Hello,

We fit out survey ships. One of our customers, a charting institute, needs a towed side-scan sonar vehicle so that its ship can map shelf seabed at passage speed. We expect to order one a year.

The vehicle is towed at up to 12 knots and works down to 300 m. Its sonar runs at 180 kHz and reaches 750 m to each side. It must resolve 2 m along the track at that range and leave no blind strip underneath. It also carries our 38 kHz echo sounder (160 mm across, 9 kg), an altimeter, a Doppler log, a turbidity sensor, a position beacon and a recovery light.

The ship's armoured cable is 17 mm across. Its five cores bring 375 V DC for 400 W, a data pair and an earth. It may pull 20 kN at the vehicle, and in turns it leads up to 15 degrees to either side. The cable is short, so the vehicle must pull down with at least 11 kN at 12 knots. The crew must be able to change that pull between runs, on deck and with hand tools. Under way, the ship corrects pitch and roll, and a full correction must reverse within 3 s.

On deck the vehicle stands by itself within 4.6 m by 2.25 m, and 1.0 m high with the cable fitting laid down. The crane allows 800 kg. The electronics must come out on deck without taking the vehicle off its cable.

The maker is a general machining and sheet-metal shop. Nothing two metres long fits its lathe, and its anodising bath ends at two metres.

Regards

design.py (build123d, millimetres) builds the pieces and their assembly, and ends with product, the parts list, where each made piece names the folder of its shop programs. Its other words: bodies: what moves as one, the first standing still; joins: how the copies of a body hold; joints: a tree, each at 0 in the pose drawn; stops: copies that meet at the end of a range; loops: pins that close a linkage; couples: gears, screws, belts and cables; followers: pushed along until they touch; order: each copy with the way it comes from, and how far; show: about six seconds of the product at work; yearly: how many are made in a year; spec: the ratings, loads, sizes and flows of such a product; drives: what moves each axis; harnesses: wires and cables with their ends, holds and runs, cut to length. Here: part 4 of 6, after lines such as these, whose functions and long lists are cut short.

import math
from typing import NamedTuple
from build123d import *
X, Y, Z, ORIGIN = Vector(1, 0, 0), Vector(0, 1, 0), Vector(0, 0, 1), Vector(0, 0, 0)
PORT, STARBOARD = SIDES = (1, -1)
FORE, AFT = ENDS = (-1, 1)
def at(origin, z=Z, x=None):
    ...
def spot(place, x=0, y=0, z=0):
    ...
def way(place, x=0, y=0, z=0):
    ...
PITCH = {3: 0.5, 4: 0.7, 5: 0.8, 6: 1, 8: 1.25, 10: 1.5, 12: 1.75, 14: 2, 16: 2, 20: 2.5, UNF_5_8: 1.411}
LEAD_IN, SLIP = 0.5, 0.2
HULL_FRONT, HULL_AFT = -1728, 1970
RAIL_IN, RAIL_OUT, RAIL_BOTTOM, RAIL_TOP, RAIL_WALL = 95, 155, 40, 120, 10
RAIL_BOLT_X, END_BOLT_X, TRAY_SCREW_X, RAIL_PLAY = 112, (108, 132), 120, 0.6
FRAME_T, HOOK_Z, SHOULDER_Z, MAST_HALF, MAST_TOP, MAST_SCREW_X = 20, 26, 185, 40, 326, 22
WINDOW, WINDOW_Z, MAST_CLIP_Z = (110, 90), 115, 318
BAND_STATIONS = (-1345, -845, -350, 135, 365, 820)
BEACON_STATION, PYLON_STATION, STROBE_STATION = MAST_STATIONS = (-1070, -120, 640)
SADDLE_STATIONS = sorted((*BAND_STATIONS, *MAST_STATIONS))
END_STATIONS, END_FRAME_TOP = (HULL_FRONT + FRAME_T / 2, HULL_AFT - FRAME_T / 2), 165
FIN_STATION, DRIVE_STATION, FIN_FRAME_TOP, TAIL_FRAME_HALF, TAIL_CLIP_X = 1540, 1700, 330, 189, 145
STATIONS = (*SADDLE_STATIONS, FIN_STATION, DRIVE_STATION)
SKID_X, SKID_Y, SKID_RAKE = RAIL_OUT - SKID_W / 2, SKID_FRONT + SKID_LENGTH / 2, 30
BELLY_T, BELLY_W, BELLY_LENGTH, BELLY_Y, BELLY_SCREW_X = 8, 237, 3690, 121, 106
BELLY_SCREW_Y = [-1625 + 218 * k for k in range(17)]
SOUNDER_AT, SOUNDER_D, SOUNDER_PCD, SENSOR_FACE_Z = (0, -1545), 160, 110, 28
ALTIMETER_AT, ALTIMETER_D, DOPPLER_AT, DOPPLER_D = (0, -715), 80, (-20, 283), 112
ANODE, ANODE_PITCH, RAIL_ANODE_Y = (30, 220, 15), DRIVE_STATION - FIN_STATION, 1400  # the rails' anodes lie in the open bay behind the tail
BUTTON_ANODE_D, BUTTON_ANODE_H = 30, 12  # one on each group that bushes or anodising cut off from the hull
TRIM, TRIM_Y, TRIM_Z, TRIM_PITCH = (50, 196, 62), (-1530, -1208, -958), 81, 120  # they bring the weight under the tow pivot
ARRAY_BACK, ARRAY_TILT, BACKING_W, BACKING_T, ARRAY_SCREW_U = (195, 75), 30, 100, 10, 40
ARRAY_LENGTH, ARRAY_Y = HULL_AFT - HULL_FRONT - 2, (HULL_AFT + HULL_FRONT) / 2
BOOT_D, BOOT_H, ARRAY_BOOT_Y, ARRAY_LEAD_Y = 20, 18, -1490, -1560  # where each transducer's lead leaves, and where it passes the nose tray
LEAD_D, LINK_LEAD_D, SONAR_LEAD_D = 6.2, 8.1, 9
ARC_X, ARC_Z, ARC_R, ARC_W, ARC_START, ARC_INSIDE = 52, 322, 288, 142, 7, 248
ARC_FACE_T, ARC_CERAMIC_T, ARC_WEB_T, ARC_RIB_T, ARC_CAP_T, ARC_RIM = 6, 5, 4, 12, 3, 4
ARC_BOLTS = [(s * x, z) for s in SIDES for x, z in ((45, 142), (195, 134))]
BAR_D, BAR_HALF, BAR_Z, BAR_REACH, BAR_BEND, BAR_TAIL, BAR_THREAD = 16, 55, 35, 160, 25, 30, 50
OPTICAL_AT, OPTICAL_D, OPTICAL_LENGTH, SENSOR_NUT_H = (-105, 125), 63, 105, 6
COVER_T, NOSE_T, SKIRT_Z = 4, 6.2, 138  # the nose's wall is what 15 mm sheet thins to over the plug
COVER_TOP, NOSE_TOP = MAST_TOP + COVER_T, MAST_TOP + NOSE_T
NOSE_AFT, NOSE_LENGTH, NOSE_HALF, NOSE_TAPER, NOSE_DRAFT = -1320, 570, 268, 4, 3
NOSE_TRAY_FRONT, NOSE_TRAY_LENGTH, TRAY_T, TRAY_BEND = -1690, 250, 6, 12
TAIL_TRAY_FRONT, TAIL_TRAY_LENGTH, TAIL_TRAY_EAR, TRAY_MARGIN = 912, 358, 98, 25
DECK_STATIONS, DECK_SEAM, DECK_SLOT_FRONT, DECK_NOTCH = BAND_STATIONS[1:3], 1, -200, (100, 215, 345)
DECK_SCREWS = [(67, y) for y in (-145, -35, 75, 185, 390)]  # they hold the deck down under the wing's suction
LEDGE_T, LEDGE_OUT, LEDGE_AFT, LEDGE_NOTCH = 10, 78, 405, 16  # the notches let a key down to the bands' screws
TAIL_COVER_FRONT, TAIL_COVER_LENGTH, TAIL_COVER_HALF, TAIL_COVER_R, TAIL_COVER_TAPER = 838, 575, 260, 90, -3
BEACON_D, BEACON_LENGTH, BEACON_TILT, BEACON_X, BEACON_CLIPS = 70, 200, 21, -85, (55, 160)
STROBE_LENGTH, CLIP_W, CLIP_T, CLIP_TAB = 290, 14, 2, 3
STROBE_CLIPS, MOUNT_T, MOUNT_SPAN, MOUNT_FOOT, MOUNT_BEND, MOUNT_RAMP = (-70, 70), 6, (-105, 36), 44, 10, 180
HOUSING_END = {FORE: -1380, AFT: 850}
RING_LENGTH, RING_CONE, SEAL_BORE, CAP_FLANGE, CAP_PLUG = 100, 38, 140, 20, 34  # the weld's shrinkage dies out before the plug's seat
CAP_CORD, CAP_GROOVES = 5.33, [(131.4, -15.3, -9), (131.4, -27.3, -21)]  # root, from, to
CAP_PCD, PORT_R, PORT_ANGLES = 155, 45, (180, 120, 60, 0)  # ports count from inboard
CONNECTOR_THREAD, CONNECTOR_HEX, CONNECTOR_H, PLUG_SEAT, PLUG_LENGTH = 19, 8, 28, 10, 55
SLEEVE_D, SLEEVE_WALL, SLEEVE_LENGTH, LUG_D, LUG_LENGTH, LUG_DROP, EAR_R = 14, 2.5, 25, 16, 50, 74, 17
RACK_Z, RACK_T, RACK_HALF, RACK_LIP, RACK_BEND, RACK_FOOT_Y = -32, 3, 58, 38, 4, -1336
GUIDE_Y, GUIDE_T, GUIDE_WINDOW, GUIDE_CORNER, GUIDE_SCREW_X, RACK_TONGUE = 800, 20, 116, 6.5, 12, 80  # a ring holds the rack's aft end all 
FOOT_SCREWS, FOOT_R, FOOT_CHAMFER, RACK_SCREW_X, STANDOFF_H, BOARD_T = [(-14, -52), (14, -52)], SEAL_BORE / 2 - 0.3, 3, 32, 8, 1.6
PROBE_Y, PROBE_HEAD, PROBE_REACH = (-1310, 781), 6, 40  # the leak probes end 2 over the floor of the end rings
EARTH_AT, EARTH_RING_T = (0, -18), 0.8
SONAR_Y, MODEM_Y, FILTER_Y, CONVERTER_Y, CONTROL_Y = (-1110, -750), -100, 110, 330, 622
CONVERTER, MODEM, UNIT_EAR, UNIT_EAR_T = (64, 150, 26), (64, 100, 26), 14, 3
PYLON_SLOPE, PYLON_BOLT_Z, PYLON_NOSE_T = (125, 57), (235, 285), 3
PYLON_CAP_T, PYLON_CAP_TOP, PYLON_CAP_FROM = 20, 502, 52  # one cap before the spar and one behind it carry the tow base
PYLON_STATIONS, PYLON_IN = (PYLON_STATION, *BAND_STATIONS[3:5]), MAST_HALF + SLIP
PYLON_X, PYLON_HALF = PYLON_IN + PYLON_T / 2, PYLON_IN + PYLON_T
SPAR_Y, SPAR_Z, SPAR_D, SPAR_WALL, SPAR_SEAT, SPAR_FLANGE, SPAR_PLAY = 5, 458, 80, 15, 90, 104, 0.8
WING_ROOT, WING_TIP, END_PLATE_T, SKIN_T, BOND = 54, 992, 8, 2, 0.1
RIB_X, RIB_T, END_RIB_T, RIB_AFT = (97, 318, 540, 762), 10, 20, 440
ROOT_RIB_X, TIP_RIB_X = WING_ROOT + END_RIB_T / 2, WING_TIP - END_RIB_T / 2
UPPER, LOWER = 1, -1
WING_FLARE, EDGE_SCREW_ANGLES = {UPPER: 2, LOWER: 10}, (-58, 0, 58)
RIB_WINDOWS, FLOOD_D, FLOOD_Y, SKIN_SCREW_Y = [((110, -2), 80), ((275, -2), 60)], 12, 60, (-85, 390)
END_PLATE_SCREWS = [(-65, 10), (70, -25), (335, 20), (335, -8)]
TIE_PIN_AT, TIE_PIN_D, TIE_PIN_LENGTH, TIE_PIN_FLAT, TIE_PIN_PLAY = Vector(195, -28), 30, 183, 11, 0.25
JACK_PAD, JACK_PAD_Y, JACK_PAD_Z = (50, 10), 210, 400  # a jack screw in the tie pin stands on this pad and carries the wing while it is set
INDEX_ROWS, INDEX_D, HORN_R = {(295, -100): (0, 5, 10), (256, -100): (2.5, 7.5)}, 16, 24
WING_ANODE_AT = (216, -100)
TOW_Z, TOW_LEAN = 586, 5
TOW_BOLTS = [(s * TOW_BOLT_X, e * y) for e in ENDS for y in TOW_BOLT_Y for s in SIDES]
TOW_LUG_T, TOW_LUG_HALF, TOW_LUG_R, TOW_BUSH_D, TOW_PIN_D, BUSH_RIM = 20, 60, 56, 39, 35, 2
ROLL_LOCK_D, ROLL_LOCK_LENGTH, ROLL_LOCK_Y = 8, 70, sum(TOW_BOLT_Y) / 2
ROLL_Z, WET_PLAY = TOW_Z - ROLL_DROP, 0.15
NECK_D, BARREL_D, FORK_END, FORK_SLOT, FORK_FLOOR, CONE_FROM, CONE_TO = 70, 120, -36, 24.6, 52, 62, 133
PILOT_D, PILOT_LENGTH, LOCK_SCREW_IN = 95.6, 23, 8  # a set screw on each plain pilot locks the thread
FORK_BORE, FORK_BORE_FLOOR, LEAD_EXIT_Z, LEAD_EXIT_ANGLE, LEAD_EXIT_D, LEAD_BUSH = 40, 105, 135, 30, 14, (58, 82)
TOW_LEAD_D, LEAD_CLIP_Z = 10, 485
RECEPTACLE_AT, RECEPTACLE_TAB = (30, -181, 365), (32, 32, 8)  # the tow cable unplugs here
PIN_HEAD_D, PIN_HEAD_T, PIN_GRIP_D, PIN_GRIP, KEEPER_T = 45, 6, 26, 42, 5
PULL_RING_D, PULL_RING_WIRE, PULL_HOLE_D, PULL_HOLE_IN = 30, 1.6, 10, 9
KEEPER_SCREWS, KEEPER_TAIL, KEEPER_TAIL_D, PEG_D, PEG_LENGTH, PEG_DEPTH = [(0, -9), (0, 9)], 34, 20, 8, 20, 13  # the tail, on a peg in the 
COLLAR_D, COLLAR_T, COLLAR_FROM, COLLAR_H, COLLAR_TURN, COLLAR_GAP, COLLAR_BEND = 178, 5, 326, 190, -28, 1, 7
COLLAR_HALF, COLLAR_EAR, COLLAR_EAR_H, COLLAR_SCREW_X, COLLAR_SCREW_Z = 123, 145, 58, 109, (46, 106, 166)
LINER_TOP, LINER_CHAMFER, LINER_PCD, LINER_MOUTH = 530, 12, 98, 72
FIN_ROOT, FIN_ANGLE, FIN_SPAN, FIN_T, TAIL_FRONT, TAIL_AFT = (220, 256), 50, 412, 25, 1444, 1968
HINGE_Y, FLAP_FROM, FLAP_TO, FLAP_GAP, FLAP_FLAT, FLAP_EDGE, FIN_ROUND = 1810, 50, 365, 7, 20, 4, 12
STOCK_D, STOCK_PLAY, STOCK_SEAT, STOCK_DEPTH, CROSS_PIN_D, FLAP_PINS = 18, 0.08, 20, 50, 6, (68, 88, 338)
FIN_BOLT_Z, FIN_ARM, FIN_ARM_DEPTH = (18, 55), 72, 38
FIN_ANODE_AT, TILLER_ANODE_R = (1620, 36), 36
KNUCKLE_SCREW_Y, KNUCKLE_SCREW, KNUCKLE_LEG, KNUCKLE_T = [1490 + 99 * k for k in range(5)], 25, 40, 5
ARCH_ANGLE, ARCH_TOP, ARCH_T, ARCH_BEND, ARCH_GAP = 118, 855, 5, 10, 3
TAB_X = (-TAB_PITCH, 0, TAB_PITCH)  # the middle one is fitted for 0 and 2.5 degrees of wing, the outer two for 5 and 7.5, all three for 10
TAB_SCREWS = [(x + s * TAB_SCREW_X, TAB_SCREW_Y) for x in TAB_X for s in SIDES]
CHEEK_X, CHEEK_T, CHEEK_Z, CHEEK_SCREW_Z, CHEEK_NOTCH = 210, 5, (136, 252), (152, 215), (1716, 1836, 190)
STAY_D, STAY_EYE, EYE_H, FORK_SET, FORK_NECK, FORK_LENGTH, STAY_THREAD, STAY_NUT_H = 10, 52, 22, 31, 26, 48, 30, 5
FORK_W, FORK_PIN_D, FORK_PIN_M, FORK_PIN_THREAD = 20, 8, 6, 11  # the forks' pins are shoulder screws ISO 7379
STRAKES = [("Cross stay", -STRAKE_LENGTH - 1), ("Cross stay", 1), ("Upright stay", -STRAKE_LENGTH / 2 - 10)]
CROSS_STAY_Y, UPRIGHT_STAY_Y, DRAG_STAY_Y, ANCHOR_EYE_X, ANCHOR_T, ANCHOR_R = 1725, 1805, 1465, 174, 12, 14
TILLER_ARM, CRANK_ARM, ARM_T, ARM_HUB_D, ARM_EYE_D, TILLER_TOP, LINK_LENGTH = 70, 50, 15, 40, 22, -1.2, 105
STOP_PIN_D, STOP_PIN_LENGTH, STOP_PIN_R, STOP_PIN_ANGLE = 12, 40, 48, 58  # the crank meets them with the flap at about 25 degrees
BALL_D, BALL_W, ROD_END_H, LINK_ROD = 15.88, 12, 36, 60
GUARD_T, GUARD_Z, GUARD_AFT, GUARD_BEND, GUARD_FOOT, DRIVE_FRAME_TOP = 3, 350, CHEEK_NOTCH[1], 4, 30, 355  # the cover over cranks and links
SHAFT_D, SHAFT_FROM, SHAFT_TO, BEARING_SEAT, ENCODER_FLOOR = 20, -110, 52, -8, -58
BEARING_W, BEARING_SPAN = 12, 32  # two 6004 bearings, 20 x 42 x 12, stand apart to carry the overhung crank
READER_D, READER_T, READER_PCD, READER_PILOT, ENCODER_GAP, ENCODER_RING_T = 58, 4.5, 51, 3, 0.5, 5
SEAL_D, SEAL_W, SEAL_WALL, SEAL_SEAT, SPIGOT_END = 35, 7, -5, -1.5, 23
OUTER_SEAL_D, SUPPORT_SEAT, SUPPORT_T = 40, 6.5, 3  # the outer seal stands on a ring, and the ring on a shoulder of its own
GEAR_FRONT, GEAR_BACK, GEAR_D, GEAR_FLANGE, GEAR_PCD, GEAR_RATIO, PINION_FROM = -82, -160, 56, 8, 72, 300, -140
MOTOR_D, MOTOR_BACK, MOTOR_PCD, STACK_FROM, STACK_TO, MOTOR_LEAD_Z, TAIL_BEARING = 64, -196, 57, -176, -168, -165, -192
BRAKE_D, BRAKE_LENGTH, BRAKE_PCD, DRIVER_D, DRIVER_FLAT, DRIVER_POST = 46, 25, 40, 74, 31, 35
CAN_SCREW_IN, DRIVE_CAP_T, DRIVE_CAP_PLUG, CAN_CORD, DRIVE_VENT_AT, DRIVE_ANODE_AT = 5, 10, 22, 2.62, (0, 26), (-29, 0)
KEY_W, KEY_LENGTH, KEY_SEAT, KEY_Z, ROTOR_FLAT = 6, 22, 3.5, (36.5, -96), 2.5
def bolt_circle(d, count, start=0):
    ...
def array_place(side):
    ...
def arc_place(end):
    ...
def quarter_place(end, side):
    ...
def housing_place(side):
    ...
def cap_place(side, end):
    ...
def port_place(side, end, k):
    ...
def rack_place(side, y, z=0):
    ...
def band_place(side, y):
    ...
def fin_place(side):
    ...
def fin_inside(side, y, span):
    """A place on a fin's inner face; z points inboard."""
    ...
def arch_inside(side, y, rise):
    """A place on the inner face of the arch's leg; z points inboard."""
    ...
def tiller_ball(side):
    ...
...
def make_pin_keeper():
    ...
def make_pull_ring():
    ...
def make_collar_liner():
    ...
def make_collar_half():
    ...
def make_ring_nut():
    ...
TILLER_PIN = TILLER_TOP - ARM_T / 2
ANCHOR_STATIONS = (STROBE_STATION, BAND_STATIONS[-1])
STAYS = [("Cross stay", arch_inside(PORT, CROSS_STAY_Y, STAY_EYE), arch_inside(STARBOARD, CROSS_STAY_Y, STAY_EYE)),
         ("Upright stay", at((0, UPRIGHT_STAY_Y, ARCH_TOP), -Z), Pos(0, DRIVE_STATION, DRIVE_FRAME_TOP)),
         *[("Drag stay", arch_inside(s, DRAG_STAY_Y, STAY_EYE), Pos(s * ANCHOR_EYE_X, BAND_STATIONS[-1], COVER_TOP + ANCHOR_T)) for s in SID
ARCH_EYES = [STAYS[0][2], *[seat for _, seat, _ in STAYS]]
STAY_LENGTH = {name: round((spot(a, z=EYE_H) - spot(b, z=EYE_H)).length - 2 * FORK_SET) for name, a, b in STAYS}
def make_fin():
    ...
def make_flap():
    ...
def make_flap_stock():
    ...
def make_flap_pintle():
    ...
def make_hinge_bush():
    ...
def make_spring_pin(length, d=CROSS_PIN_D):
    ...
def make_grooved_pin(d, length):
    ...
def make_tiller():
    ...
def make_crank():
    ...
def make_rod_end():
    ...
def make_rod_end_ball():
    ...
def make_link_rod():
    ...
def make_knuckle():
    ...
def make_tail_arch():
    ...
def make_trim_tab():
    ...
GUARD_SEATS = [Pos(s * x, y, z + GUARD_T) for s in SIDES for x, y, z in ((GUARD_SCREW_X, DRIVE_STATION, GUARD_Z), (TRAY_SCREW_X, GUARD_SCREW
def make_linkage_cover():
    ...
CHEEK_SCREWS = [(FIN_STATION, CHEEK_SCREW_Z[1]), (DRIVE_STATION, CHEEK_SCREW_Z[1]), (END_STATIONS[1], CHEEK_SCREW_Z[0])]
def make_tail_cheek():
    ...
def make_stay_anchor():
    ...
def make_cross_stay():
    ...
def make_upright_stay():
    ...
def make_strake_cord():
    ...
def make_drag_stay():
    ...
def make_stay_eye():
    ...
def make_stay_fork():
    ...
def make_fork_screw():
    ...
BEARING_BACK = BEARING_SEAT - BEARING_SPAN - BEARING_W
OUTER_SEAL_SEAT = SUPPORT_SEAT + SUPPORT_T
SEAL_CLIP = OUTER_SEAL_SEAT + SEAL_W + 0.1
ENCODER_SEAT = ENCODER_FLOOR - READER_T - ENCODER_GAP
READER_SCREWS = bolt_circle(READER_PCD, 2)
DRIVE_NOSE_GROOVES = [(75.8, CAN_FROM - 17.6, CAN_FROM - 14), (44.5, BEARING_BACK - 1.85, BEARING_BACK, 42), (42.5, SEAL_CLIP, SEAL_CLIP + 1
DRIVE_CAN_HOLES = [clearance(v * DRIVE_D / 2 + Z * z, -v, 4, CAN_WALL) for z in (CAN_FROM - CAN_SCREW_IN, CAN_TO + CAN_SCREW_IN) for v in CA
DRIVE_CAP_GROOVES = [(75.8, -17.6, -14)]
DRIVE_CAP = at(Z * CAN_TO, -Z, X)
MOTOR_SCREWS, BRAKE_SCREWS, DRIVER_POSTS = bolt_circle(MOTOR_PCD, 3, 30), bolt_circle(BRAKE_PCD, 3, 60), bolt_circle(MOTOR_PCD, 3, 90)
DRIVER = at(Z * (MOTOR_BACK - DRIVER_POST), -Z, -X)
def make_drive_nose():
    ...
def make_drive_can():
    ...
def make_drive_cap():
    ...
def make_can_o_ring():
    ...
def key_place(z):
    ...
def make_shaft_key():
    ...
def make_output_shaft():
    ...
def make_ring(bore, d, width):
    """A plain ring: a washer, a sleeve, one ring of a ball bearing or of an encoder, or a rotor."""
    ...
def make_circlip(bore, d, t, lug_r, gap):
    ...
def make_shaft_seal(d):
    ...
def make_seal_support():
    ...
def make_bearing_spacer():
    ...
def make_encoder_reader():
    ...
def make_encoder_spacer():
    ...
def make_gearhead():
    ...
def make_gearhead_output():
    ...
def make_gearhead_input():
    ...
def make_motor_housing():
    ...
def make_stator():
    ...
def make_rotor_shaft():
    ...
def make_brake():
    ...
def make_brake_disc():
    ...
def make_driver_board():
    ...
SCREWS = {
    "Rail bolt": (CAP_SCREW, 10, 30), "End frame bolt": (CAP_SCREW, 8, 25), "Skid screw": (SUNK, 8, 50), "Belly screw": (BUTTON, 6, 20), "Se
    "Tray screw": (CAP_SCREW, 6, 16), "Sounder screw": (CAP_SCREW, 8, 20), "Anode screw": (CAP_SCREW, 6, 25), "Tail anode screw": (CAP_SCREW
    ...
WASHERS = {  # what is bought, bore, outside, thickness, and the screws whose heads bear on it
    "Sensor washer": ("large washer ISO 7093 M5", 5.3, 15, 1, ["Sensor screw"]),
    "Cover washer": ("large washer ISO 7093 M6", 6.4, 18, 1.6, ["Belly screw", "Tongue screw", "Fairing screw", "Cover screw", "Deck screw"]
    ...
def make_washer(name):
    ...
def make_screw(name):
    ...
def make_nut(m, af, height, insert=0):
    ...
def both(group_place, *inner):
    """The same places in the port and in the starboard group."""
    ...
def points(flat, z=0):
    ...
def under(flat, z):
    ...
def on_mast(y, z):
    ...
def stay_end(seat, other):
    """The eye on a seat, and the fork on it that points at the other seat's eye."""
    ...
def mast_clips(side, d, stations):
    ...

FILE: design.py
def link_ends(side):
    run = way(fin_place(side), x=-side)
    return [at(ball.position, run * e, way(ball, z=1).cross(run)) for ball, e in ((crank_ball(side), 1), (tiller_ball(side), -1))]


CAPS = [(s, e) for s in SIDES for e in ENDS]
QUARTERS = [quarter_place(e, s) for e in ENDS for s in SIDES]
BANDS = [band_place(s, y) for s in SIDES for y in BAND_STATIONS]
SENSOR_PORT, SUPPLY_PORT = (PORT, AFT, 3), (PORT, FORE, 0)
WET_MATES = {  # connector: its plug, its pins, its ports on the end caps, and its other places
    "Bulkhead connector": ("Cable plug", 4, [(PORT, FORE, 1), (PORT, AFT, 1), (STARBOARD, FORE, 0), (STARBOARD, FORE, 1), (STARBOARD, AFT, 1), (STARBOARD, AFT, 3)],
                           []),
    "Drive connector": ("Drive plug", 4, [], both(drive_place, DRIVE_CAP * Pos(0, 0, DRIVE_CAP_T))),
    "Supply connector": ("Supply plug", 5, [SUPPLY_PORT], []),
    "Tow receptacle": ("Tow plug", 5, [], [Pos(RECEPTACLE_AT)]),
    "Link connector": ("Link plug", 8, [(s, AFT, 0) for s in SIDES], []),
    "Sonar connector": ("Sonar plug", 16, [(s, e, k) for s in SIDES for e, k in ((FORE, 3), (FORE, 2), (AFT, 2))], []),
}
CONNECTORS = {name: [*[port_place(*p) for p in ports], *others] for name, (_, _, ports, others) in WET_MATES.items()}
RACK_CARDS = [(PORT, c) for c in CARDS] + [(STARBOARD, c) for c in CARDS[:-1]]
RACK_UNITS = [(PORT, u) for u in UNITS] + [(STARBOARD, UNITS[0])]
BOARD_POSTS = [rack_place(s, y) * p for s, (y, length) in RACK_CARDS for p in points(board_holes(length))]
CLIPS = [*[BEACON_MOUNT * BEACON_RAMP * Pos(0, -y, 0) for y in BEACON_CLIPS], *[STROBE_SEAT * Pos(0, y, 0) for y in STROBE_CLIPS]]
ANODES = [*[Pos(s * TRAY_SCREW_X, RAIL_ANODE_Y, RAIL_TOP) for s in SIDES],
          *[at((s * (CHEEK_X + CHEEK_T), FIN_STATION + ANODE_PITCH / 2, CHEEK_SCREW_Z[0]), X * s, Z) for s in SIDES]]
BUTTON_ANODES = {"drive": both(drive_place, DRIVE_CAP * Pos(*DRIVE_ANODE_AT, DRIVE_CAP_T)), "fin": [fin_inside(s, *FIN_ANODE_AT) for s in SIDES],
                 "flap": both(fin_place, at((0, -TILLER_ANODE_R, TILLER_TOP - ARM_T), -Z)), "wing": [WING * at((s * (WING_ROOT + END_RIB_T), *WING_ANODE_AT), X * s) for s in SIDES]}
TRIM_WEIGHTS = [at((s * (RAIL_OUT - RAIL_WALL), y, TRIM_Z), X * s, Z) for s in SIDES for y in TRIM_Y]
TOW_LEAD_CLIPS = [LEAD_CLIP_SEATS[0] * Pos(-clip_screw_x(TOW_LEAD_D), 0, 0), *mast_clips(PORT, TOW_LEAD_D, SADDLE_STATIONS[3::-1])]
ARC_LEAD_CLIPS = [at((s * (TAIL_CLIP_X + clip_screw_x(SONAR_LEAD_D)), y, z), Z, X * -s) for s in SIDES for y, z in ((DRIVE_STATION, DRIVE_FRAME_TOP), (FIN_STATION, FIN_FRAME_TOP))]
LEAD_CLIPS = mast_clips(STARBOARD, LEAD_D, SADDLE_STATIONS[2::-1] + SADDLE_STATIONS[-2:])
STAY_ENDS = [stay_end(*pair) for _, a, b in STAYS for pair in ((a, b), (b, a))]
STAY_PLACES = {kind: [at((spot(a, z=EYE_H) + spot(b, z=EYE_H)) / 2, spot(b, z=EYE_H) - spot(a, z=EYE_H)) for name, a, b in STAYS if name == kind] for kind in STAY_LENGTH}
NOSE_RIB_Y = HULL_FRONT - ARC_W
OPTICAL_SEAT = at((OPTICAL_AT[0], HULL_FRONT - ARC_RIB_T, OPTICAL_AT[1]), -Y, X)
COLLAR_FACE = COLLAR_GAP / 2 + COLLAR_T
COLLAR_SCREWS = [(s * COLLAR_SCREW_X, z) for s in SIDES for z in COLLAR_SCREW_Z]
RING_NUTS = [COLLAR_SCREWS[0], COLLAR_SCREWS[4]]  # the steadying lines are made fast to these two
CRANK = Pos(-CRANK_ARM, 0, -BALL_W / 2 - ARM_T)
SKINS = [("Port upper skin", "Port lower skin"), ("Starboard upper skin", "Starboard lower skin")]

PLACES = {
    "Port rail": [Pos()],
    "Starboard rail": [Pos()],
    "Saddle frame": [Pos(0, y, 0) for y in BAND_STATIONS],
    "Window grommet": [Pos(0, BAND_STATIONS[4], WINDOW_Z)],
    "Mast frame": [Pos(0, y, 0) for y in MAST_STATIONS],
    "End frame": [Pos(0, END_STATIONS[0], 0)],
    "Stern frame": [Pos(0, END_STATIONS[1], 0)],
    "Fin frame": [Pos(0, FIN_STATION, 0)],
    "Drive frame": [Pos(0, DRIVE_STATION, 0)],
    "Rail bolt": under([(s * RAIL_BOLT_X, y) for s in SIDES for y in STATIONS], RAIL_TOP - RAIL_WALL),
    "End frame bolt": under([(s * x, y) for s in SIDES for x in END_BOLT_X for y in END_STATIONS], RAIL_TOP - RAIL_WALL),
    "Trim weight": TRIM_WEIGHTS,
    "Trim screw": [p * Pos(0, e * TRIM_PITCH / 2, RAIL_WALL) for p in TRIM_WEIGHTS for e in ENDS],
    "Skid": [Pos(s * SKID_X, SKID_Y, 0) for s in SIDES],
    "Skid shoe": [Pos(s * SKID_X, SKID_Y, 0) for s in SIDES],
    "Skid screw": under([(s * SKID_X, SKID_Y + y) for s in SIDES for y in SKID_SCREW_Y], 0),
    "Belly plate": [Pos(0, 0, RAIL_BOTTOM - BELLY_T)],
    "Belly screw": under([(s * BELLY_SCREW_X, y) for s in SIDES for y in BELLY_SCREW_Y], RAIL_BOTTOM - BELLY_T),
    "Altimeter": [Pos(*ALTIMETER_AT)],
    "Doppler log": [Pos(*DOPPLER_AT)],
    "Sensor screw": [Pos(*c) * p for c, d in ((ALTIMETER_AT, ALTIMETER_D), (DOPPLER_AT, DOPPLER_D)) for p in under(sensor_screws(d), RAIL_BOTTOM - BELLY_T)],
    "Nose tray": [Pos(0, NOSE_TRAY_FRONT, 0)],
    "Tail tray": [Pos(0, TAIL_TRAY_FRONT, 0)],
    "Tray screw": points([(s * TRAY_SCREW_X, y) for s in SIDES for y in TRAY_SCREW_Y], RAIL_TOP + TRAY_T),
    "Echo sounder": [Pos(*SOUNDER_AT)],
    "Sounder screw": [Pos(*SOUNDER_AT) * p for p in points(bolt_circle(SOUNDER_PCD, 4, 45), RAIL_TOP + TRAY_T)],
    "Anode": ANODES,
    "Anode screw": [p * Pos(0, e * ANODE_PITCH / 2, ANODE[2]) for p in ANODES[:2] for e in ENDS],
    "Tail anode screw": [p * Pos(0, e * ANODE_PITCH / 2, ANODE[2]) for p in ANODES[2:] for e in ENDS],
    "Button anode": [p for places in BUTTON_ANODES.values() for p in places],
    "Button anode screw": [p * Pos(0, 0, BUTTON_ANODE_H) for places in BUTTON_ANODES.values() for p in places],
    "Array backing": both(array_place),
    "Array bed": both(array_place, Pos(0, 0, BACKING_T)),
    "Array stave": both(array_place, Pos(0, 0, BACKING_T)),
    "Array window": both(array_place, *[Pos(0, y, BACKING_T) for y in SECTION_Y]),
    "Array potting": both(array_place, Pos(0, 0, BACKING_T)),
    "Array boot potting": both(array_place, at(Y * (ARRAY_BOOT_Y - ARRAY_Y), -Z)),
    "Array screw": both(array_place, *[Pos(h.at) for h in ARRAY_BACKING_HOLES if h.sink]),
    "Arc back rib": [arc_place(e) for e in ENDS],
    "Arc face rib": [arc_place(e) * Pos(0, ARC_RIB_T - ARC_W, 0) for e in ENDS],
    "Arc web": QUARTERS,
    "Arc tip": QUARTERS,
    "Arc ceramic": QUARTERS,
    "Arc face": QUARTERS,
    "Arc potting": QUARTERS,
    "Arc boot potting": [p * ARC_BOOT for p in QUARTERS],
    "Arc cap": QUARTERS,
    "Arc bolt": [arc_place(e) * at((x, FRAME_T, z), Y) for e in ENDS for x, z in ARC_BOLTS],
    "Handling bar": [Pos(0, NOSE_RIB_Y, BAR_Z)],
    "Bar nut": [at((s * BAR_HALF, y, BAR_Z), Y * e, Z) for y, e in ((NOSE_RIB_Y, FORE), (NOSE_RIB_Y + ARC_RIB_T, AFT)) for s in SIDES],
    "Chin plate": [Pos()],
    "Chin screw": CHIN_SEATS + CHIN_EDGE_SEATS,
    "Optical sensor": [OPTICAL_SEAT],
    "Sensor nut": [OPTICAL_SEAT],
    "Nose fairing": [Pos(0, NOSE_AFT, 0)],
    "Fairing cleat": CLEATS,
    "Cleat screw": [cleat * p * at(Z * -TRAY_T, -Z) for cleat in CLEATS for p in CLEAT_SEATS],
    "Tongue spacer": [p * Pos(0, 0, -NOSE_T) for p in TONGUE_SEATS],
    "Tongue screw": TONGUE_SEATS,
    "Deck plate": [Pos(0, 0, MAST_TOP + COVER_T / 2) * Rot(Y=a) for a in (0, 180)],
    "Deck ledge": [Pos(0, 0, MAST_TOP - LEDGE_T / 2) * Rot(Y=a) for a in (0, 180)],
    "Deck screw": points([(s * x, y) for s in SIDES for x, y in DECK_SCREWS], COVER_TOP),
    "Tail fairing": [Pos(0, TAIL_COVER_FRONT, 0)],
    "Fairing screw": [*NOSE_SIDE_SEATS, *on_mast(BAND_STATIONS[0], NOSE_TOP), *on_mast(DECK_STATIONS[0], COVER_TOP)],
    "Linkage cover": [Pos()],
    "Cover screw": [*TAIL_SIDE_SEATS, *GUARD_SEATS],
    "Beacon mount": [BEACON_MOUNT],
    "Strap eye": [Pos(0, DECK_STATIONS[1], COVER_TOP)],
    "Mount screw": [p for y in (BEACON_STATION, DECK_STATIONS[1]) for p in on_mast(y, COVER_TOP + MOUNT_T)],
    "Position beacon": [BEACON_MOUNT * BEACON_RAMP * at((0, -30, clip_axis(BEACON_D)), -Y)],
    "Recovery strobe": [STROBE_SEAT * at((0, STROBE_LENGTH / 2 - 30, clip_axis(BEACON_D)), -Y)],
    "Beacon clip": CLIPS,
    "Clip screw": [p * Pos(clip_screw_x(BEACON_D), 0, CLIP_TAB) for p in CLIPS],
    "Housing tube": both(housing_place, at(Y * (HOUSING_END[FORE] + RING_LENGTH), Y)),
    "End ring": [cap_place(*c) for c in CAPS],
    "Girth weld": [cap_place(*c) for c in CAPS],
    "End cap": [cap_place(*c) for c in CAPS],
    "Cap O-ring": [cap_place(*c) * Pos(0, 0, (a + b) / 2) for c in CAPS for _, a, b in CAP_GROOVES],
    "Cap screw": [cap_place(*c) * p for c in CAPS for p in points(bolt_circle(CAP_PCD, 4, 45), CAP_FLANGE)],
    "Vent plug": [*[cap_place(*c) * Pos(0, 0, CAP_FLANGE) for c in CAPS], *both(drive_place, DRIVE_CAP * Pos(*DRIVE_VENT_AT, DRIVE_CAP_T))],
    **CONNECTORS,
    **{plug: [p * Pos(0, 0, PLUG_SEAT) for p in CONNECTORS[name]] for name, (plug, *_) in WET_MATES.items()},
    "Earth screw": [EARTH_SEAT * Pos(0, 0, EARTH_RING_T)],
    "Pressure sensor": [port_place(*SENSOR_PORT)],
    "Rack": both(housing_place, Pos(0, 0, RACK_Z)),
    "Rack foot": both(housing_place, Pos(0, RACK_FOOT_Y, 0)),
    "Rack guide": both(housing_place, at(Y * GUIDE_Y, -Y, X)),
    "Foot screw": both(housing_place, *[at((x, RACK_FOOT_Y + FRAME_T / 2, z), Y) for x, z in FOOT_SCREWS]),
    "Rack screw": [rack_place(s, 0) * p for s in SIDES for p in points(RACK_SCREWS)],
    "Leak probe": [rack_place(s, y) for s in SIDES for y in PROBE_Y],
    "Board standoff": BOARD_POSTS,
    "Board screw": [p * Pos(0, 0, STANDOFF_H + BOARD_T) for p in BOARD_POSTS],

    "Sonar board": [rack_place(s, y, STANDOFF_H) for s in SIDES for y in SONAR_Y],
    "Control board": [rack_place(s, CONTROL_Y, STANDOFF_H) * Rot(Z=180) for s in SIDES],
    "Filter board": [rack_place(PORT, FILTER_Y, STANDOFF_H)],
    "Converter": [rack_place(PORT, CONVERTER_Y)],
    "Modem": [rack_place(PORT, MODEM_Y)],
    "Heading sensor": [rack_place(STARBOARD, MODEM_Y)],
    "Unit screw": [rack_place(s, y) * p for s, (y, size) in RACK_UNITS for p in points(unit_holes(size), UNIT_EAR_T)],
    "Saddle liner": BANDS,
    "Band": BANDS,
    "Band sleeve": [b * p for b in BANDS for p in BAND_ENDS.values()],
    "Band spacer": [b * BAND_SEAT for b in BANDS],
    "Band lug": [b * BAND_LUG * at(ORIGIN, Y, Z) for b in BANDS],
    "Band anchor screw": [b * BAND_ENDS["inner"] * Pos(0, 0, SLEEVE_LENGTH) for b in BANDS],
    "Band tension screw": [b * BAND_ENDS["outer"] * Pos(0, 0, SLEEVE_LENGTH) for b in BANDS],
    "Pylon plate": [Pos(s * PYLON_X, 0, 0) for s in SIDES],
    "Pylon cap": [Pos(0, 0, PYLON_CAP_TOP - PYLON_CAP_T) * Rot(Z=a) for a in (0, 180)],
    "Pylon nose": [Pos()],
    "Jack pad": [Pos(0, JACK_PAD_Y, JACK_PAD_Z)],
    "Receptacle tab": [Pos(RECEPTACLE_AT)],
    "Blanking screw": LEAD_CLIP_SEATS[1:],
    "Pylon bolt": [at((s * PYLON_HALF, y, z), X * s) for s in SIDES for y in PYLON_STATIONS for z in PYLON_BOLT_Z],
    "Spar bush": [WING * at(X * s * PYLON_HALF, X * s) for s in SIDES],
    "Spar": [WING],
    "Tie pin": [WING * at((0, TIE_PIN_AT.X, TIE_PIN_AT.Y), X, Y)],
    "Jack screw": [Pos(0, SPAR_Y + TIE_PIN_AT.X, JACK_PAD_Z + SCREWS["Jack screw"][2])],
    "Root rib": [WING * Pos(s * ROOT_RIB_X, 0, 0) for s in SIDES],
    "Wing rib": [WING * Pos(s * x, 0, 0) for s in SIDES for x in RIB_X],
    "Tip rib": [WING * Pos(s * TIP_RIB_X, 0, 0) for s in SIDES],
    "Leading edge": [WING * LEADING_EDGE * Rot(Y=a) for a in (0, 180)],
    **{name: [WING] for names in SKINS for name in names},
    "Skin screw": [WING * skin_seat(skin, s * x, y) for s in SIDES for skin in (UPPER, LOWER) for x in SKIN_RIB_X[skin] for y in SKIN_SCREW_Y],
    "Edge screw": [WING * LEADING_EDGE * edge_seat(s * x, a) for s in SIDES for x in ALL_RIB_X for a in EDGE_SCREW_ANGLES],
    "Spar screw": [WING * skin_seat(UPPER, s * TIP_RIB_X) for s in SIDES],
    "End plate": [WING * Pos(s * (WING_TIP + END_PLATE_T / 2), 0, 0) for s in SIDES],
    "End plate screw": [WING * at((s * (WING_TIP + END_PLATE_T), *p), X * s) for s in SIDES for p in END_PLATE_SCREWS],
    "Index bolt": [WING * at((s * (WING_ROOT + END_RIB_T), *next(iter(INDEX_ROWS))), X * s) for s in SIDES],
    "Tow base": [Pos(0, 0, ROLL_Z)],
    "Roll pin": [at(Z * ROLL_Z, Y, X)],
    "Roll lock pin": [at((0, ROLL_LOCK_Y, ROLL_Z), X)],
    "Roll bush": [at((0, e * TOW_LUG_HALF, ROLL_Z), Y * e) for e in ENDS],
    "Tow lug": [Pos(0, 0, TOW_Z)],
    "Tow bolt": points(TOW_BOLTS, ROLL_Z + BASE_TOP),
    "Tow bush": [at((s * TOW_LUG_T / 2, 0, TOW_Z), X * s) for s in SIDES],
    "Tow fork": [TOW],
    "Lead bush": [TOW * LEAD_EXIT * Pos(0, 0, LEAD_BUSH[0])],
    "Tow barrel": [TOW],
    "Barrel set screw": [TOW * at((0, PILOT_D / 2 + SCREWS["Barrel set screw"][2], h.at.Z), Y) for h in TOW_BARREL_HOLES],
    "Cable socket": [TOW],
    "Armour cone": [TOW],
    "Tow pin": [TOW_PIN],
    "Pull ring": [TOW_PIN * Pos((PULL_HOLE_D - PULL_RING_WIRE - PULL_RING_D) / 2 - SLIP, 0, PULL_HOLE_Z)],
    "Pin keeper": [TOW_PIN * Pos(0, 0, PIN_END)],
    "Keeper screw": [TOW_PIN * p for p in points(KEEPER_SCREWS, PIN_END + KEEPER_T)],
    "Keeper peg": [TOW_PIN * Pos(KEEPER_TAIL, 0, NECK_D / 2 - PEG_DEPTH)],
    "Collar liner": [TOW],
    "Liner screw": [TOW * p for p in points(bolt_circle(LINER_PCD, 4), LINER_TOP)],
    "Collar half": [COLLAR * Rot(Z=a) for a in (0, 180)],
    "Collar screw": [COLLAR * at((x, COLLAR_FACE, z), Y) for x, z in COLLAR_SCREWS],
    "Collar nut": [COLLAR * at((x, -COLLAR_FACE, z), -Y) for x, z in COLLAR_SCREWS if (x, z) not in RING_NUTS],
    "Ring nut": [COLLAR * at((x, -COLLAR_FACE, z), -Y, X) for x, z in RING_NUTS],
    "Tow lead clip": TOW_LEAD_CLIPS,
    "Lead clip": LEAD_CLIPS,
    "Arc lead clip": ARC_LEAD_CLIPS,
    "Lead clip screw": [p * Pos(clip_screw_x(d), 0, CLIP_TAB) for clips, d in ((TOW_LEAD_CLIPS, TOW_LEAD_D), (LEAD_CLIPS, LEAD_D), (ARC_LEAD_CLIPS, SONAR_LEAD_D)) for p in clips],
    "Fin": both(fin_place),
    "Fin bolt": [fin_inside(s, y, z) * at(Z * -FIN_T, -Z) for s in SIDES for y in (FIN_STATION, DRIVE_STATION) for z in FIN_BOLT_Z],
    "Hinge bush": both(fin_place, at(ORIGIN, -Z), at(Z * FLAP_FROM, Z), at(Z * FLAP_TO, -Z)),
    "Flap": both(fin_place),
    "Flap stock": both(fin_place),
    "Flap pintle": both(fin_place),
    "Flap pin": both(fin_place, *[at(Z * z, X) for z in FLAP_PINS]),
    "Tiller": both(fin_place, at(Z * (TILLER_TOP - ARM_T), Z, -Y)),
    "Tiller pin": both(fin_place, at(Z * TILLER_PIN, X)),
    "Crank": both(crank_ball, CRANK),
    "Crank set screw": both(crank_ball, CRANK * at((0.015 - ARM_HUB_D / 2, 0, ARM_T / 2), -X)),
    "Rod end": [p for s in SIDES for p in link_ends(s)],
    "Rod end ball": [p for s in SIDES for p in (crank_ball(s), tiller_ball(s))],
    "Rod end bolt": [p for s in SIDES for p in (crank_ball(s) * Pos(0, 0, BALL_W / 2), tiller_ball(s) * at(Z * -BALL_W / 2, -Z))],
    "Link rod": [link_ends(s)[0] * Pos(0, 0, (LINK_ROD - LINK_LENGTH) / 2) for s in SIDES],
    "Link nut": [p * at(Z * -ROD_END_H, -Z) for s in SIDES for p in link_ends(s)],
    "Knuckle": [Pos(0, KNUCKLE_SCREW_Y[2], 0) * Rot(Z=a) for a in (0, 180)],
    "Fin tip screw": [fin_inside(s, y, FIN_SPAN + ARCH_GAP - KNUCKLE_SCREW) * at(Z * -FIN_T, -Z) for s in SIDES for y in KNUCKLE_SCREW_Y],
    "Tail arch": [Pos()],
    "Arch screw": [arch_inside(s, y, KNUCKLE_SCREW) * at(Z * -ARCH_T, -Z) for s in SIDES for y in KNUCKLE_SCREW_Y],
    "Trim tab": [Pos(x, 0, ARCH_TOP + ARCH_T) for x in TAB_X],
    "Tab screw": points(TAB_SCREWS, ARCH_TOP + 2 * ARCH_T),
    "Tab nut": under(TAB_SCREWS, ARCH_TOP),
    "Tail cheek": [Pos(s * (CHEEK_X + CHEEK_T / 2), 0, 0) for s in SIDES],
    "Cheek screw": [at((s * (CHEEK_X + CHEEK_T), *p), X * s) for s in SIDES for p in CHEEK_SCREWS],
    "Stay anchor": [Pos(0, 0, COVER_TOP)],
    "Anchor screw": [p for y in ANCHOR_STATIONS for p in on_mast(y, COVER_TOP + ANCHOR_T)],
    "Stay eye": [eye for eye, _ in STAY_ENDS],
    "Eye nut": [p * at(Z * -ARCH_T, -Z) for p in ARCH_EYES],
    "Stay fork": [fork for _, fork in STAY_ENDS[::2]],
    "Left-hand stay fork": [fork for _, fork in STAY_ENDS[1::2]],
    "Fork screw": [fork * at(Y * FORK_W / 2, Y) for _, fork in STAY_ENDS],
    "Fork nut": [fork * at(Y * -FORK_W / 2, -Y) for _, fork in STAY_ENDS],
    "Stay nut": [fork * Pos(0, 0, FORK_LENGTH) for _, fork in STAY_ENDS[::2]],
    "Left-hand stay nut": [fork * Pos(0, 0, FORK_LENGTH) for _, fork in STAY_ENDS[1::2]],
    **STAY_PLACES,
    "Strake cord": [STAY_PLACES[rod][0] * Pos(0, 0, start) for rod, start in STRAKES],
    "Drive nose": both(drive_place),
    "Drive bolt": both(drive_place, *points(DRIVE_BOLTS, FRAME_T)),
    "Stop pin": STOP_PINS,
    "Drive can": both(drive_place),
    "Drive cap": both(drive_place, DRIVE_CAP),
    "Can screw": both(drive_place, *[at(h.at, -h.along) for h in DRIVE_CAN_HOLES]),
    "Can O-ring": both(drive_place, Pos(0, 0, sum(DRIVE_NOSE_GROOVES[0][1:]) / 2), DRIVE_CAP * Pos(0, 0, sum(DRIVE_CAP_GROOVES[0][1:]) / 2)),
    "Output shaft": both(drive_place),
    "Shaft key": both(drive_place, *map(key_place, KEY_Z)),
    "Shaft seal": both(drive_place, Pos(0, 0, SEAL_SEAT)),
    "Seal support": both(drive_place),
    "Outer shaft seal": both(drive_place, Pos(0, 0, OUTER_SEAL_SEAT)),
    "Seal circlip": both(drive_place, Pos(0, 0, SEAL_CLIP)),
    "Output bearing inner": both(drive_place, Pos(0, 0, BEARING_SEAT - BEARING_W), Pos(0, 0, BEARING_BACK)),
    "Output bearing outer": both(drive_place, Pos(0, 0, BEARING_SEAT - BEARING_W), Pos(0, 0, BEARING_BACK)),
    "Bearing spacer": both(drive_place),
    "Shaft circlip": both(drive_place, Pos(0, 0, BEARING_BACK - 1.2)),
    "Bore circlip": both(drive_place, Pos(0, 0, BEARING_BACK - 1.75)),
    "Encoder reader": both(drive_place, Pos(0, 0, ENCODER_FLOOR - READER_T)),
    "Reader screw": both(drive_place, *under(READER_SCREWS, ENCODER_FLOOR - READER_T)),
    "Encoder spacer": both(drive_place),
    "Encoder ring": both(drive_place, Pos(0, 0, ENCODER_SEAT - ENCODER_RING_T)),
    "Gearhead": both(drive_place),
    "Gearhead output": both(drive_place),
    "Gearhead input": both(drive_place),
    "Gearhead screw": both(drive_place, *under(bolt_circle(GEAR_PCD, 4, 45), GEAR_FRONT - GEAR_FLANGE)),
    "Motor housing": both(drive_place),
    "Motor screw": both(drive_place, *under(MOTOR_SCREWS, MOTOR_BACK)),
    "Stator": both(drive_place),
    "Rotor": both(drive_place, Pos(0, 0, STACK_FROM)),
    "Rotor shaft": both(drive_place),
    "Rotor bearing inner": both(drive_place, Pos(0, 0, GEAR_BACK), Pos(0, 0, TAIL_BEARING)),
    "Rotor bearing outer": both(drive_place, Pos(0, 0, GEAR_BACK), Pos(0, 0, TAIL_BEARING)),
    "Brake": both(drive_place),
    "Brake disc": both(drive_place),
    "Brake screw": both(drive_place, *under(BRAKE_SCREWS, MOTOR_BACK - BRAKE_LENGTH)),
    "Driver standoff": both(drive_place, *[at((*p, MOTOR_BACK), -Z, Z.cross(Vector(p))) for p in DRIVER_POSTS]),
    "Driver board": both(drive_place, DRIVER),
    "Driver screw": both(drive_place, *[DRIVER * p for p in points(DRIVER_POSTS, BOARD_T)]),
}
for name, (*_, thickness, heads) in WASHERS.items():
    PLACES[name] = [place for head in heads for place in PLACES[head]]
    PLACES.update({head: [place * Pos(0, 0, thickness) for place in PLACES[head]] for head in heads})


def placed(name, part):
    return [place * part for place in PLACES[name]]


def screws(name):
    return placed(name, make_screw(name))


if __name__ == "__main__":
    assembly = Compound(children=[
        *placed("Port rail", make_port_rail()),  # Port rail
        *placed("Starboard rail", make_starboard_rail()),  # Starboard rail
        *placed("Saddle frame", make_saddle_frame()),  # Saddle frame
        *placed("Window grommet", make_window_grommet()),  # Window grommet
        *placed("Mast frame", make_mast_frame()),  # Mast frame
        *placed("End frame", make_end_frame()),  # End frame
        *placed("Stern frame", make_stern_frame()),  # Stern frame
        *placed("Fin frame", make_fin_frame()),  # Fin frame
        *placed("Drive frame", make_drive_frame()),  # Drive frame
        *screws("Rail bolt"),  # Rail bolt
        *screws("End frame bolt"),  # End frame bolt
        *placed("Trim weight", make_trim_weight()),  # Trim weight
        *screws("Trim screw"),  # Trim screw
        *placed("Skid", make_skid()),  # Skid
        *placed("Skid shoe", make_skid_shoe()),  # Skid shoe
        *screws("Skid screw"),  # Skid screw
        *placed("Belly plate", make_belly_plate()),  # Belly plate
        *screws("Belly screw"),  # Belly screw
        *placed("Altimeter", make_altimeter()),  # Altimeter
        *placed("Doppler log", make_doppler_log()),  # Doppler log
        *screws("Sensor screw"),  # Sensor screw
        *placed("Sensor washer", make_washer("Sensor washer")),  # Sensor washer
        *placed("Nose tray", make_nose_tray()),  # Nose tray
        *placed("Tail tray", make_tail_tray()),  # Tail tray
        *screws("Tray screw"),  # Tray screw
        *placed("Echo sounder", make_echo_sounder()),  # Echo sounder
        *screws("Sounder screw"),  # Sounder screw
        *placed("Anode", make_anode()),  # Anode
        *screws("Anode screw"),  # Anode screw
        *screws("Tail anode screw"),  # Tail anode screw
        *placed("Button anode", make_button_anode()),  # Button anode
        *screws("Button anode screw"),  # Button anode screw
        *placed("Bonding washer", make_washer("Bonding washer")),  # Bonding washer
        *placed("Array backing", make_array_backing()),  # Array backing
        *placed("Array bed", make_array_bed()),  # Array bed
        *placed("Array stave", make_array_stave()),  # Array stave
        *placed("Array window", make_array_window()),  # Array window
        *placed("Array potting", make_array_potting()),  # Array potting
        *placed("Array boot potting", make_array_boot_potting()),  # Array boot potting
        *screws("Array screw"),  # Array screw
        *placed("Arc back rib", make_arc_back_rib()),  # Arc back rib
        *placed("Arc face rib", make_arc_face_rib()),  # Arc face rib
        *placed("Arc web", make_arc_web()),  # Arc web
        *placed("Arc tip", make_arc_tip()),  # Arc tip
        *placed("Arc ceramic", make_arc_ceramic()),  # Arc ceramic
        *placed("Arc face", make_arc_face()),  # Arc face
        *placed("Arc potting", make_arc_potting()),  # Arc potting
        *placed("Arc boot potting", make_arc_boot_potting()),  # Arc boot potting
        *placed("Arc cap", make_arc_cap()),  # Arc cap
        *screws("Arc bolt"),  # Arc bolt
        *placed("Handling bar", make_handling_bar()),  # Handling bar
        *placed("Bar nut", make_nut(BAR_D, 24, 14.8)),  # Bar nut
        *placed("Chin plate", make_chin_plate()),  # Chin plate
        *screws("Chin screw"),  # Chin screw
        *placed("Optical sensor", make_optical_sensor()),  # Optical sensor
        *placed("Sensor nut", make_nut(12, 18, SENSOR_NUT_H)),  # Sensor nut
        *placed("Nose fairing", make_nose_fairing()),  # Nose fairing
        *placed("Fairing cleat", make_fairing_cleat()),  # Fairing cleat
        *screws("Cleat screw"),  # Cleat screw
        *placed("Tongue spacer", make_tongue_spacer()),  # Tongue spacer
        *screws("Tongue screw"),  # Tongue screw
        *placed("Deck plate", make_deck_plate()),  # Deck plate
        *placed("Deck ledge", make_deck_ledge()),  # Deck ledge
        *screws("Deck screw"),  # Deck screw
        *placed("Tail fairing", make_tail_fairing()),  # Tail fairing
        *screws("Fairing screw"),  # Fairing screw
        *placed("Linkage cover", make_linkage_cover()),  # Linkage cover
        *screws("Cover screw"),  # Cover screw
        *placed("Cover washer", make_washer("Cover washer")),  # Cover washer
        *placed("Beacon mount", make_beacon_mount()),  # Beacon mount
        *placed("Strap eye", make_strap_eye()),  # Strap eye
        *screws("Mount screw"),  # Mount screw
        *placed("Position beacon", make_position_beacon()),  # Position beacon
        *placed("Recovery strobe", make_recovery_strobe()),  # Recovery strobe
        *placed("Beacon clip", make_beacon_clip()),  # Beacon clip
        *screws("Clip screw"),  # Clip screw
        *placed("Housing tube", make_housing_tube()),  # Housing tube
        *placed("End ring", make_end_ring()),  # End ring
        *placed("Girth weld", make_girth_weld()),  # Girth weld
        *placed("End cap", make_end_cap()),  # End cap
        *placed("Cap O-ring", make_cap_o_ring()),  # Cap O-ring
        *screws("Cap screw"),  # Cap screw
        *placed("Vent plug", make_vent_plug()),  # Vent plug
        *placed("Bulkhead connector", make_bulkhead_connector()),  # Bulkhead connector
        *placed("Cable plug", make_cable_plug()),  # Cable plug
        *placed("Drive connector", make_bulkhead_connector()),  # Drive connector
        *placed("Drive plug", make_drive_plug()),  # Drive plug
        *placed("Supply connector", make_bulkhead_connector()),  # Supply connector
        *placed("Supply plug", make_cable_plug()),  # Supply plug
        *placed("Tow receptacle", make_bulkhead_connector()),  # Tow receptacle
        *placed("Tow plug", make_cable_plug()),  # Tow plug
        *placed("Link connector", make_bulkhead_connector()),  # Link connector
        *placed("Link plug", make_cable_plug()),  # Link plug
        *placed("Sonar connector", make_bulkhead_connector()),  # Sonar connector
        *placed("Sonar plug", make_cable_plug()),  # Sonar plug
        *screws("Earth screw"),  # Earth screw
        *placed("Earth washer", make_washer("Earth washer")),  # Earth washer
        *placed("Pressure sensor", make_pressure_sensor()),  # Pressure sensor
        *placed("Rack", make_rack()),  # Rack
        *placed("Rack foot", make_rack_foot()),  # Rack foot
        *placed("Rack guide", make_rack_guide()),  # Rack guide
        *screws("Foot screw"),  # Foot screw
        *screws("Rack screw"),  # Rack screw
        *placed("Leak probe", make_leak_probe()),  # Leak probe
        *placed("Board standoff", make_standoff(STANDOFF_H)),  # Board standoff
        *screws("Board screw"),  # Board screw
        *placed("Sonar board", make_sonar_board()),  # Sonar board
        *placed("Control board", make_control_board()),  # Control board
        *placed("Filter board", make_filter_board()),  # Filter board
        *placed("Converter", make_converter()),  # Converter
        *placed("Modem", make_modem()),  # Modem
        *placed("Heading sensor", make_heading_sensor()),  # Heading sensor
        *screws("Unit screw"),  # Unit screw
        *placed("Saddle liner", make_saddle_liner()),  # Saddle liner
        *placed("Band", make_band()),  # Band
        *placed("Band sleeve", make_band_sleeve()),  # Band sleeve
        *placed("Band spacer", make_band_spacer()),  # Band spacer
        *placed("Band lug", make_band_lug()),  # Band lug
        *screws("Band anchor screw"),  # Band anchor screw
        *screws("Band tension screw"),  # Band tension screw
        *placed("Pylon plate", make_pylon_plate()),  # Pylon plate
        *placed("Pylon cap", make_pylon_cap()),  # Pylon cap
        *placed("Pylon nose", make_pylon_nose()),  # Pylon nose
        *placed("Jack pad", make_jack_pad()),  # Jack pad
        *placed("Receptacle tab", make_receptacle_tab()),  # Receptacle tab
        *screws("Blanking screw"),  # Blanking screw
        *screws("Pylon bolt"),  # Pylon bolt
        *placed("Spar bush", make_spar_bush()),  # Spar bush
        *placed("Spar", make_spar()),  # Spar
        *placed("Tie pin", make_tie_pin()),  # Tie pin
        *screws("Jack screw"),  # Jack screw
        *placed("Root rib", make_root_rib()),  # Root rib
        *placed("Wing rib", make_wing_rib()),  # Wing rib
        *placed("Tip rib", make_tip_rib()),  # Tip rib
        *placed("Leading edge", make_leading_edge()),  # Leading edge
        *placed("Port upper skin", make_port_upper_skin()),  # Port upper skin
        *placed("Port lower skin", make_port_lower_skin()),  # Port lower skin
        *placed("Starboard upper skin", make_starboard_upper_skin()),  # Starboard upper skin
        *placed("Starboard lower skin", make_starboard_lower_skin()),  # Starboard lower skin
        *screws("Skin screw"),  # Skin screw
        *screws("Edge screw"),  # Edge screw
        *screws("Spar screw"),  # Spar screw
        *placed("End plate", make_end_plate()),  # End plate
        *screws("End plate screw"),  # End plate screw
        *placed("Index bolt", make_index_bolt()),  # Index bolt
        *placed("Index washer", make_washer("Index washer")),  # Index washer
        *placed("Tow base", make_tow_base()),  # Tow base
        *placed("Roll pin", make_roll_pin()),  # Roll pin
        *placed("Roll lock pin", make_spring_pin(ROLL_LOCK_LENGTH, ROLL_LOCK_D)),  # Roll lock pin
        *placed("Roll bush", make_roll_bush()),  # Roll bush
        *placed("Tow lug", make_tow_lug()),  # Tow lug
        *screws("Tow bolt"),  # Tow bolt
        *placed("Tow bush", make_tow_bush()),  # Tow bush
        *placed("Tow fork", make_tow_fork()),  # Tow fork
        *placed("Lead bush", make_lead_bush()),  # Lead bush
        *placed("Tow barrel", make_tow_barrel()),  # Tow barrel
        *screws("Barrel set screw"),  # Barrel set screw
        *placed("Cable socket", make_cable_socket()),  # Cable socket
        *placed("Armour cone", make_armour_cone()),  # Armour cone
        *placed("Tow pin", make_tow_pin()),  # Tow pin
        *placed("Pull ring", make_pull_ring()),  # Pull ring
        *placed("Pin keeper", make_pin_keeper()),  # Pin keeper
        *screws("Keeper screw"),  # Keeper screw
        *placed("Keeper washer", make_washer("Keeper washer")),  # Keeper washer
        *placed("Keeper peg", make_grooved_pin(PEG_D, PEG_LENGTH)),  # Keeper peg
        *placed("Collar liner", make_collar_liner()),  # Collar liner
        *screws("Liner screw"),  # Liner screw
        *placed("Liner washer", make_washer("Liner washer")),  # Liner washer
        *placed("Collar half", make_collar_half()),  # Collar half
        *screws("Collar screw"),  # Collar screw
        *placed("Collar nut", make_nut(8, 13, 6.8, 2.4)),  # Collar nut
        *placed("Ring nut", make_ring_nut()),  # Ring nut
        *placed("Tow lead clip", make_tow_lead_clip()),  # Tow lead clip
        *placed("Lead clip", make_lead_clip()),  # Lead clip
        *placed("Arc lead clip", make_arc_lead_clip()),  # Arc lead clip
        *screws("Lead clip screw"),  # Lead clip screw
        *placed("Fin", make_fin()),  # Fin
        *screws("Fin bolt"),  # Fin bolt
        *placed("Hinge bush", make_hinge_bush()),  # Hinge bush
        *placed("Flap", make_flap()),  # Flap
        *placed("Flap stock", make_flap_stock()),  # Flap stock
        *placed("Flap pintle", make_flap_pintle()),  # Flap pintle
        *placed("Flap pin", make_spring_pin(24)),  # Flap pin
        *placed("Tiller", make_tiller()),  # Tiller
        *placed("Tiller pin", make_spring_pin(36)),  # Tiller pin
        *placed("Crank", make_crank()),  # Crank
        *screws("Crank set screw"),  # Crank set screw
        *placed("Rod end", make_rod_end()),  # Rod end
        *placed("Rod end ball", make_rod_end_ball()),  # Rod end ball
        *screws("Rod end bolt"),  # Rod end bolt
        *placed("Link rod", make_link_rod()),  # Link rod
        *placed("Link nut", make_nut(8, 13, 4)),  # Link nut
        *placed("Knuckle", make_knuckle()),  # Knuckle
        *screws("Fin tip screw"),  # Fin tip screw
        *placed("Tail arch", make_tail_arch()),  # Tail arch
        *screws("Arch screw"),  # Arch screw
        *placed("Trim tab", make_trim_tab()),  # Trim tab
        *screws("Tab screw"),  # Tab screw
        *placed("Tab nut", make_nut(6, 10, 5.2, 1.8)),  # Tab nut
        *placed("Tail cheek", make_tail_cheek()),  # Tail cheek
        *screws("Cheek screw"),  # Cheek screw
        *placed("Stay anchor", make_stay_anchor()),  # Stay anchor
        *screws("Anchor screw"),  # Anchor screw
        *placed("Stay eye", make_stay_eye()),  # Stay eye
        *placed("Eye nut", make_nut(8, 13, 6.8, 2.4)),  # Eye nut
        *placed("Stay fork", make_stay_fork()),  # Stay fork
        *placed("Left-hand stay fork", make_stay_fork()),  # Left-hand stay fork
        *placed("Fork screw", make_fork_screw()),  # Fork screw
        *placed("Fork nut", make_nut(FORK_PIN_M, 10, 5.2, 1.8)),  # Fork nut
        *placed("Stay nut", make_nut(STAY_D, 16, STAY_NUT_H)),  # Stay nut
        *placed("Left-hand stay nut", make_nut(STAY_D, 16, STAY_NUT_H)),  # Left-hand stay nut
        *placed("Cross stay", make_cross_stay()),  # Cross stay
        *placed("Upright stay", make_upright_stay()),  # Upright stay
        *placed("Strake cord", make_strake_cord()),  # Strake cord
        *placed("Drag stay", make_drag_stay()),  # Drag stay
        *placed("Drive nose", make_drive_nose()),  # Drive nose
        *screws("Drive bolt"),  # Drive bolt

        *placed("Stop pin", make_grooved_pin(STOP_PIN_D, STOP_PIN_LENGTH)),  # Stop pin
        *placed("Drive can", make_drive_can()),  # Drive can
        *placed("Drive cap", make_drive_cap()),  # Drive cap
        *screws("Can screw"),  # Can screw
        *placed("Can O-ring", make_can_o_ring()),  # Can O-ring
        *placed("Output shaft", make_output_shaft()),  # Output shaft
        *placed("Shaft key", make_shaft_key()),  # Shaft key
        *placed("Shaft seal", make_shaft_seal(SEAL_D)),  # Shaft seal
        *placed("Seal support", make_seal_support()),  # Seal support
        *placed("Outer shaft seal", make_shaft_seal(OUTER_SEAL_D)),  # Outer shaft seal
        *placed("Seal circlip", make_circlip(36, 42.5, 1.75, 17.5, 7)),  # Seal circlip
        *placed("Output bearing inner", make_ring(20, 27, BEARING_W)),  # Output bearing inner
        *placed("Output bearing outer", make_ring(27.6, 42, BEARING_W)),  # Output bearing outer
        *placed("Bearing spacer", make_bearing_spacer()),  # Bearing spacer
        *placed("Shaft circlip", make_circlip(19, 23.2, 1.2, 11.6, 3.6)),  # Shaft circlip
        *placed("Bore circlip", make_circlip(38, 44.5, 1.75, 18.5, 7.1)),  # Bore circlip
        *placed("Encoder reader", make_encoder_reader()),  # Encoder reader
        *screws("Reader screw"),  # Reader screw
        *placed("Encoder spacer", make_encoder_spacer()),  # Encoder spacer
        *placed("Encoder ring", make_ring(SHAFT_D + 0.02, 39, 5)),  # Encoder ring
        *placed("Gearhead", make_gearhead()),  # Gearhead
        *placed("Gearhead output", make_gearhead_output()),  # Gearhead output
        *placed("Gearhead input", make_gearhead_input()),  # Gearhead input
        *screws("Gearhead screw"),  # Gearhead screw
        *placed("Motor housing", make_motor_housing()),  # Motor housing
        *screws("Motor screw"),  # Motor screw
        *placed("Stator", make_stator()),  # Stator
        *placed("Rotor", make_ring(26, 33.8, STACK_TO - STACK_FROM)),  # Rotor
        *placed("Rotor shaft", make_rotor_shaft()),  # Rotor shaft
        *placed("Rotor bearing inner", make_ring(8, 12.5, 7)),  # Rotor bearing inner
        *placed("Rotor bearing outer", make_ring(13.1, 22, 7)),  # Rotor bearing outer
        *placed("Brake", make_brake()),  # Brake
        *placed("Brake disc", make_brake_disc()),  # Brake disc
        *screws("Brake screw"),  # Brake screw
        *placed("Driver standoff", make_standoff(DRIVER_POST)),  # Driver standoff
        *placed("Driver board", make_driver_board()),  # Driver board
        *screws("Driver screw"),  # Driver screw
    ])


# ---------------------------------------------------------------- pieces
STAINLESS, ALUMINIUM, SHEET_ALUMINIUM, ACETAL, NEOPRENE = "stainless steel 316", "aluminium 6061-T6", "aluminium 5052-H32", "acetal (POM)", "rubber CR"
BRIGHT, BLACK, YELLOW, ANODISED = "stainless steel", "#1b1c20 paint", "#e6c428", "black anodised"
MADE = [
    (ALUMINIUM, BLACK, ["Port rail", "Starboard rail", "Array backing"]),  # painted, as no anodising bath is long enough
    (ALUMINIUM, ANODISED, ["Saddle frame", "Mast frame", "End frame", "Stern frame", "Fin frame", "Drive frame", "Fin", "Flap", "Stay anchor", "Chin plate",
                           "Drive nose", "Seal support", "Drive can", "Drive cap", "Spar", "Root rib", "Wing rib", "Tip rib"]),
    (ALUMINIUM, "aluminium", ["Rack foot", "Motor housing", "Encoder spacer", "Bearing spacer"]),
    (SHEET_ALUMINIUM, "aluminium", ["Rack"]),
    (SHEET_ALUMINIUM, "#8c8d90 paint", ["Leading edge"]),
    (SHEET_ALUMINIUM, "#666a73 paint", ["End plate"]),
    (SHEET_ALUMINIUM, "#9aa4b0 paint", ["Tail arch", "Trim tab"]),
    (SHEET_ALUMINIUM, f"{YELLOW} paint", [*SKINS[0], *SKINS[1], "Deck plate", "Tail fairing"]),
    (SHEET_ALUMINIUM, BLACK, ["Collar half", "Tail cheek", "Tail tray", "Linkage cover"]),
    (STAINLESS, BLACK, ["Nose tray", "Pylon plate", "Pylon cap", "Pylon nose", "Jack pad", "Receptacle tab", "Deck ledge", "Fairing cleat", "Handling bar", "Cross stay", "Upright stay"]),
    (STAINLESS, BRIGHT, ["Skid shoe", "Arc back rib", "Arc face rib", "Arc web", "Arc tip", "Tongue spacer", "Beacon mount", "Strap eye", "Housing tube", "End ring",
                         "End cap", "Band", "Band sleeve", "Band spacer", "Band lug", "Tie pin", "Index bolt", "Tow base", "Roll pin", "Tow lug", "Tow fork", "Tow barrel", "Cable socket", "Tow pin", "Pin keeper",
                         "Flap stock", "Flap pintle", "Tiller", "Crank", "Knuckle", "Drag stay", "Output shaft", "Rotor shaft"]),
    ("ASA", f"{YELLOW} plastic", ["Nose fairing"]),
    ("HDPE", "black plastic", ["Skid", "Collar liner"]),
    ("PP", "black plastic", ["Belly plate"]),
    (ACETAL, "black plastic", ["Spar bush", "Rack guide"]),
    (NEOPRENE, "black rubber", ["Array window", "Arc face", "Arc cap", "Saddle liner"]),
]


def thread(male, d, z0, z1, centre=(0, 0), pitch=None, left=False):
    return {"male": male, "d": d, "pitch": pitch or PITCH[d], "from": [*centre, z0], "to": [*centre, z1], **({"left": True} if left else {})}


def unit(name, material, finish, grams, *threads):
    return {"bought": name, "material": material, "finish": finish, "grams": grams, **({"threads": list(threads)} if threads else {})}


def standard(name):
    return {"bought": name, "material": STAINLESS, "finish": BRIGHT}


def standoff(length):
    return unit(f"hexagon standoff M3 x {length}, male-female", "brass", "nickel", 0.2 * length, thread(True, 3, -6, 0), thread(False, 3, length - 6, length))


MOTOR = "frameless torque motor 50 x 8, bore 26, 0.25 N m, 48 V 60 W, Hall sensors"
GEARHEAD = "planetary gearbox 56 mm, three stages, 300:1, 45 N m, keyed hollow output"
BRAKE = "spring-applied brake, adjustable, set to 0.1 N m, 48 V 7 W, bore 6"  # a blow on the flap makes it slip before the gearhead carries 45 N m
ENCODER = "absolute magnetic encoder ring and reader, bore 20, 12 bit, PWM output, 3.3 V"
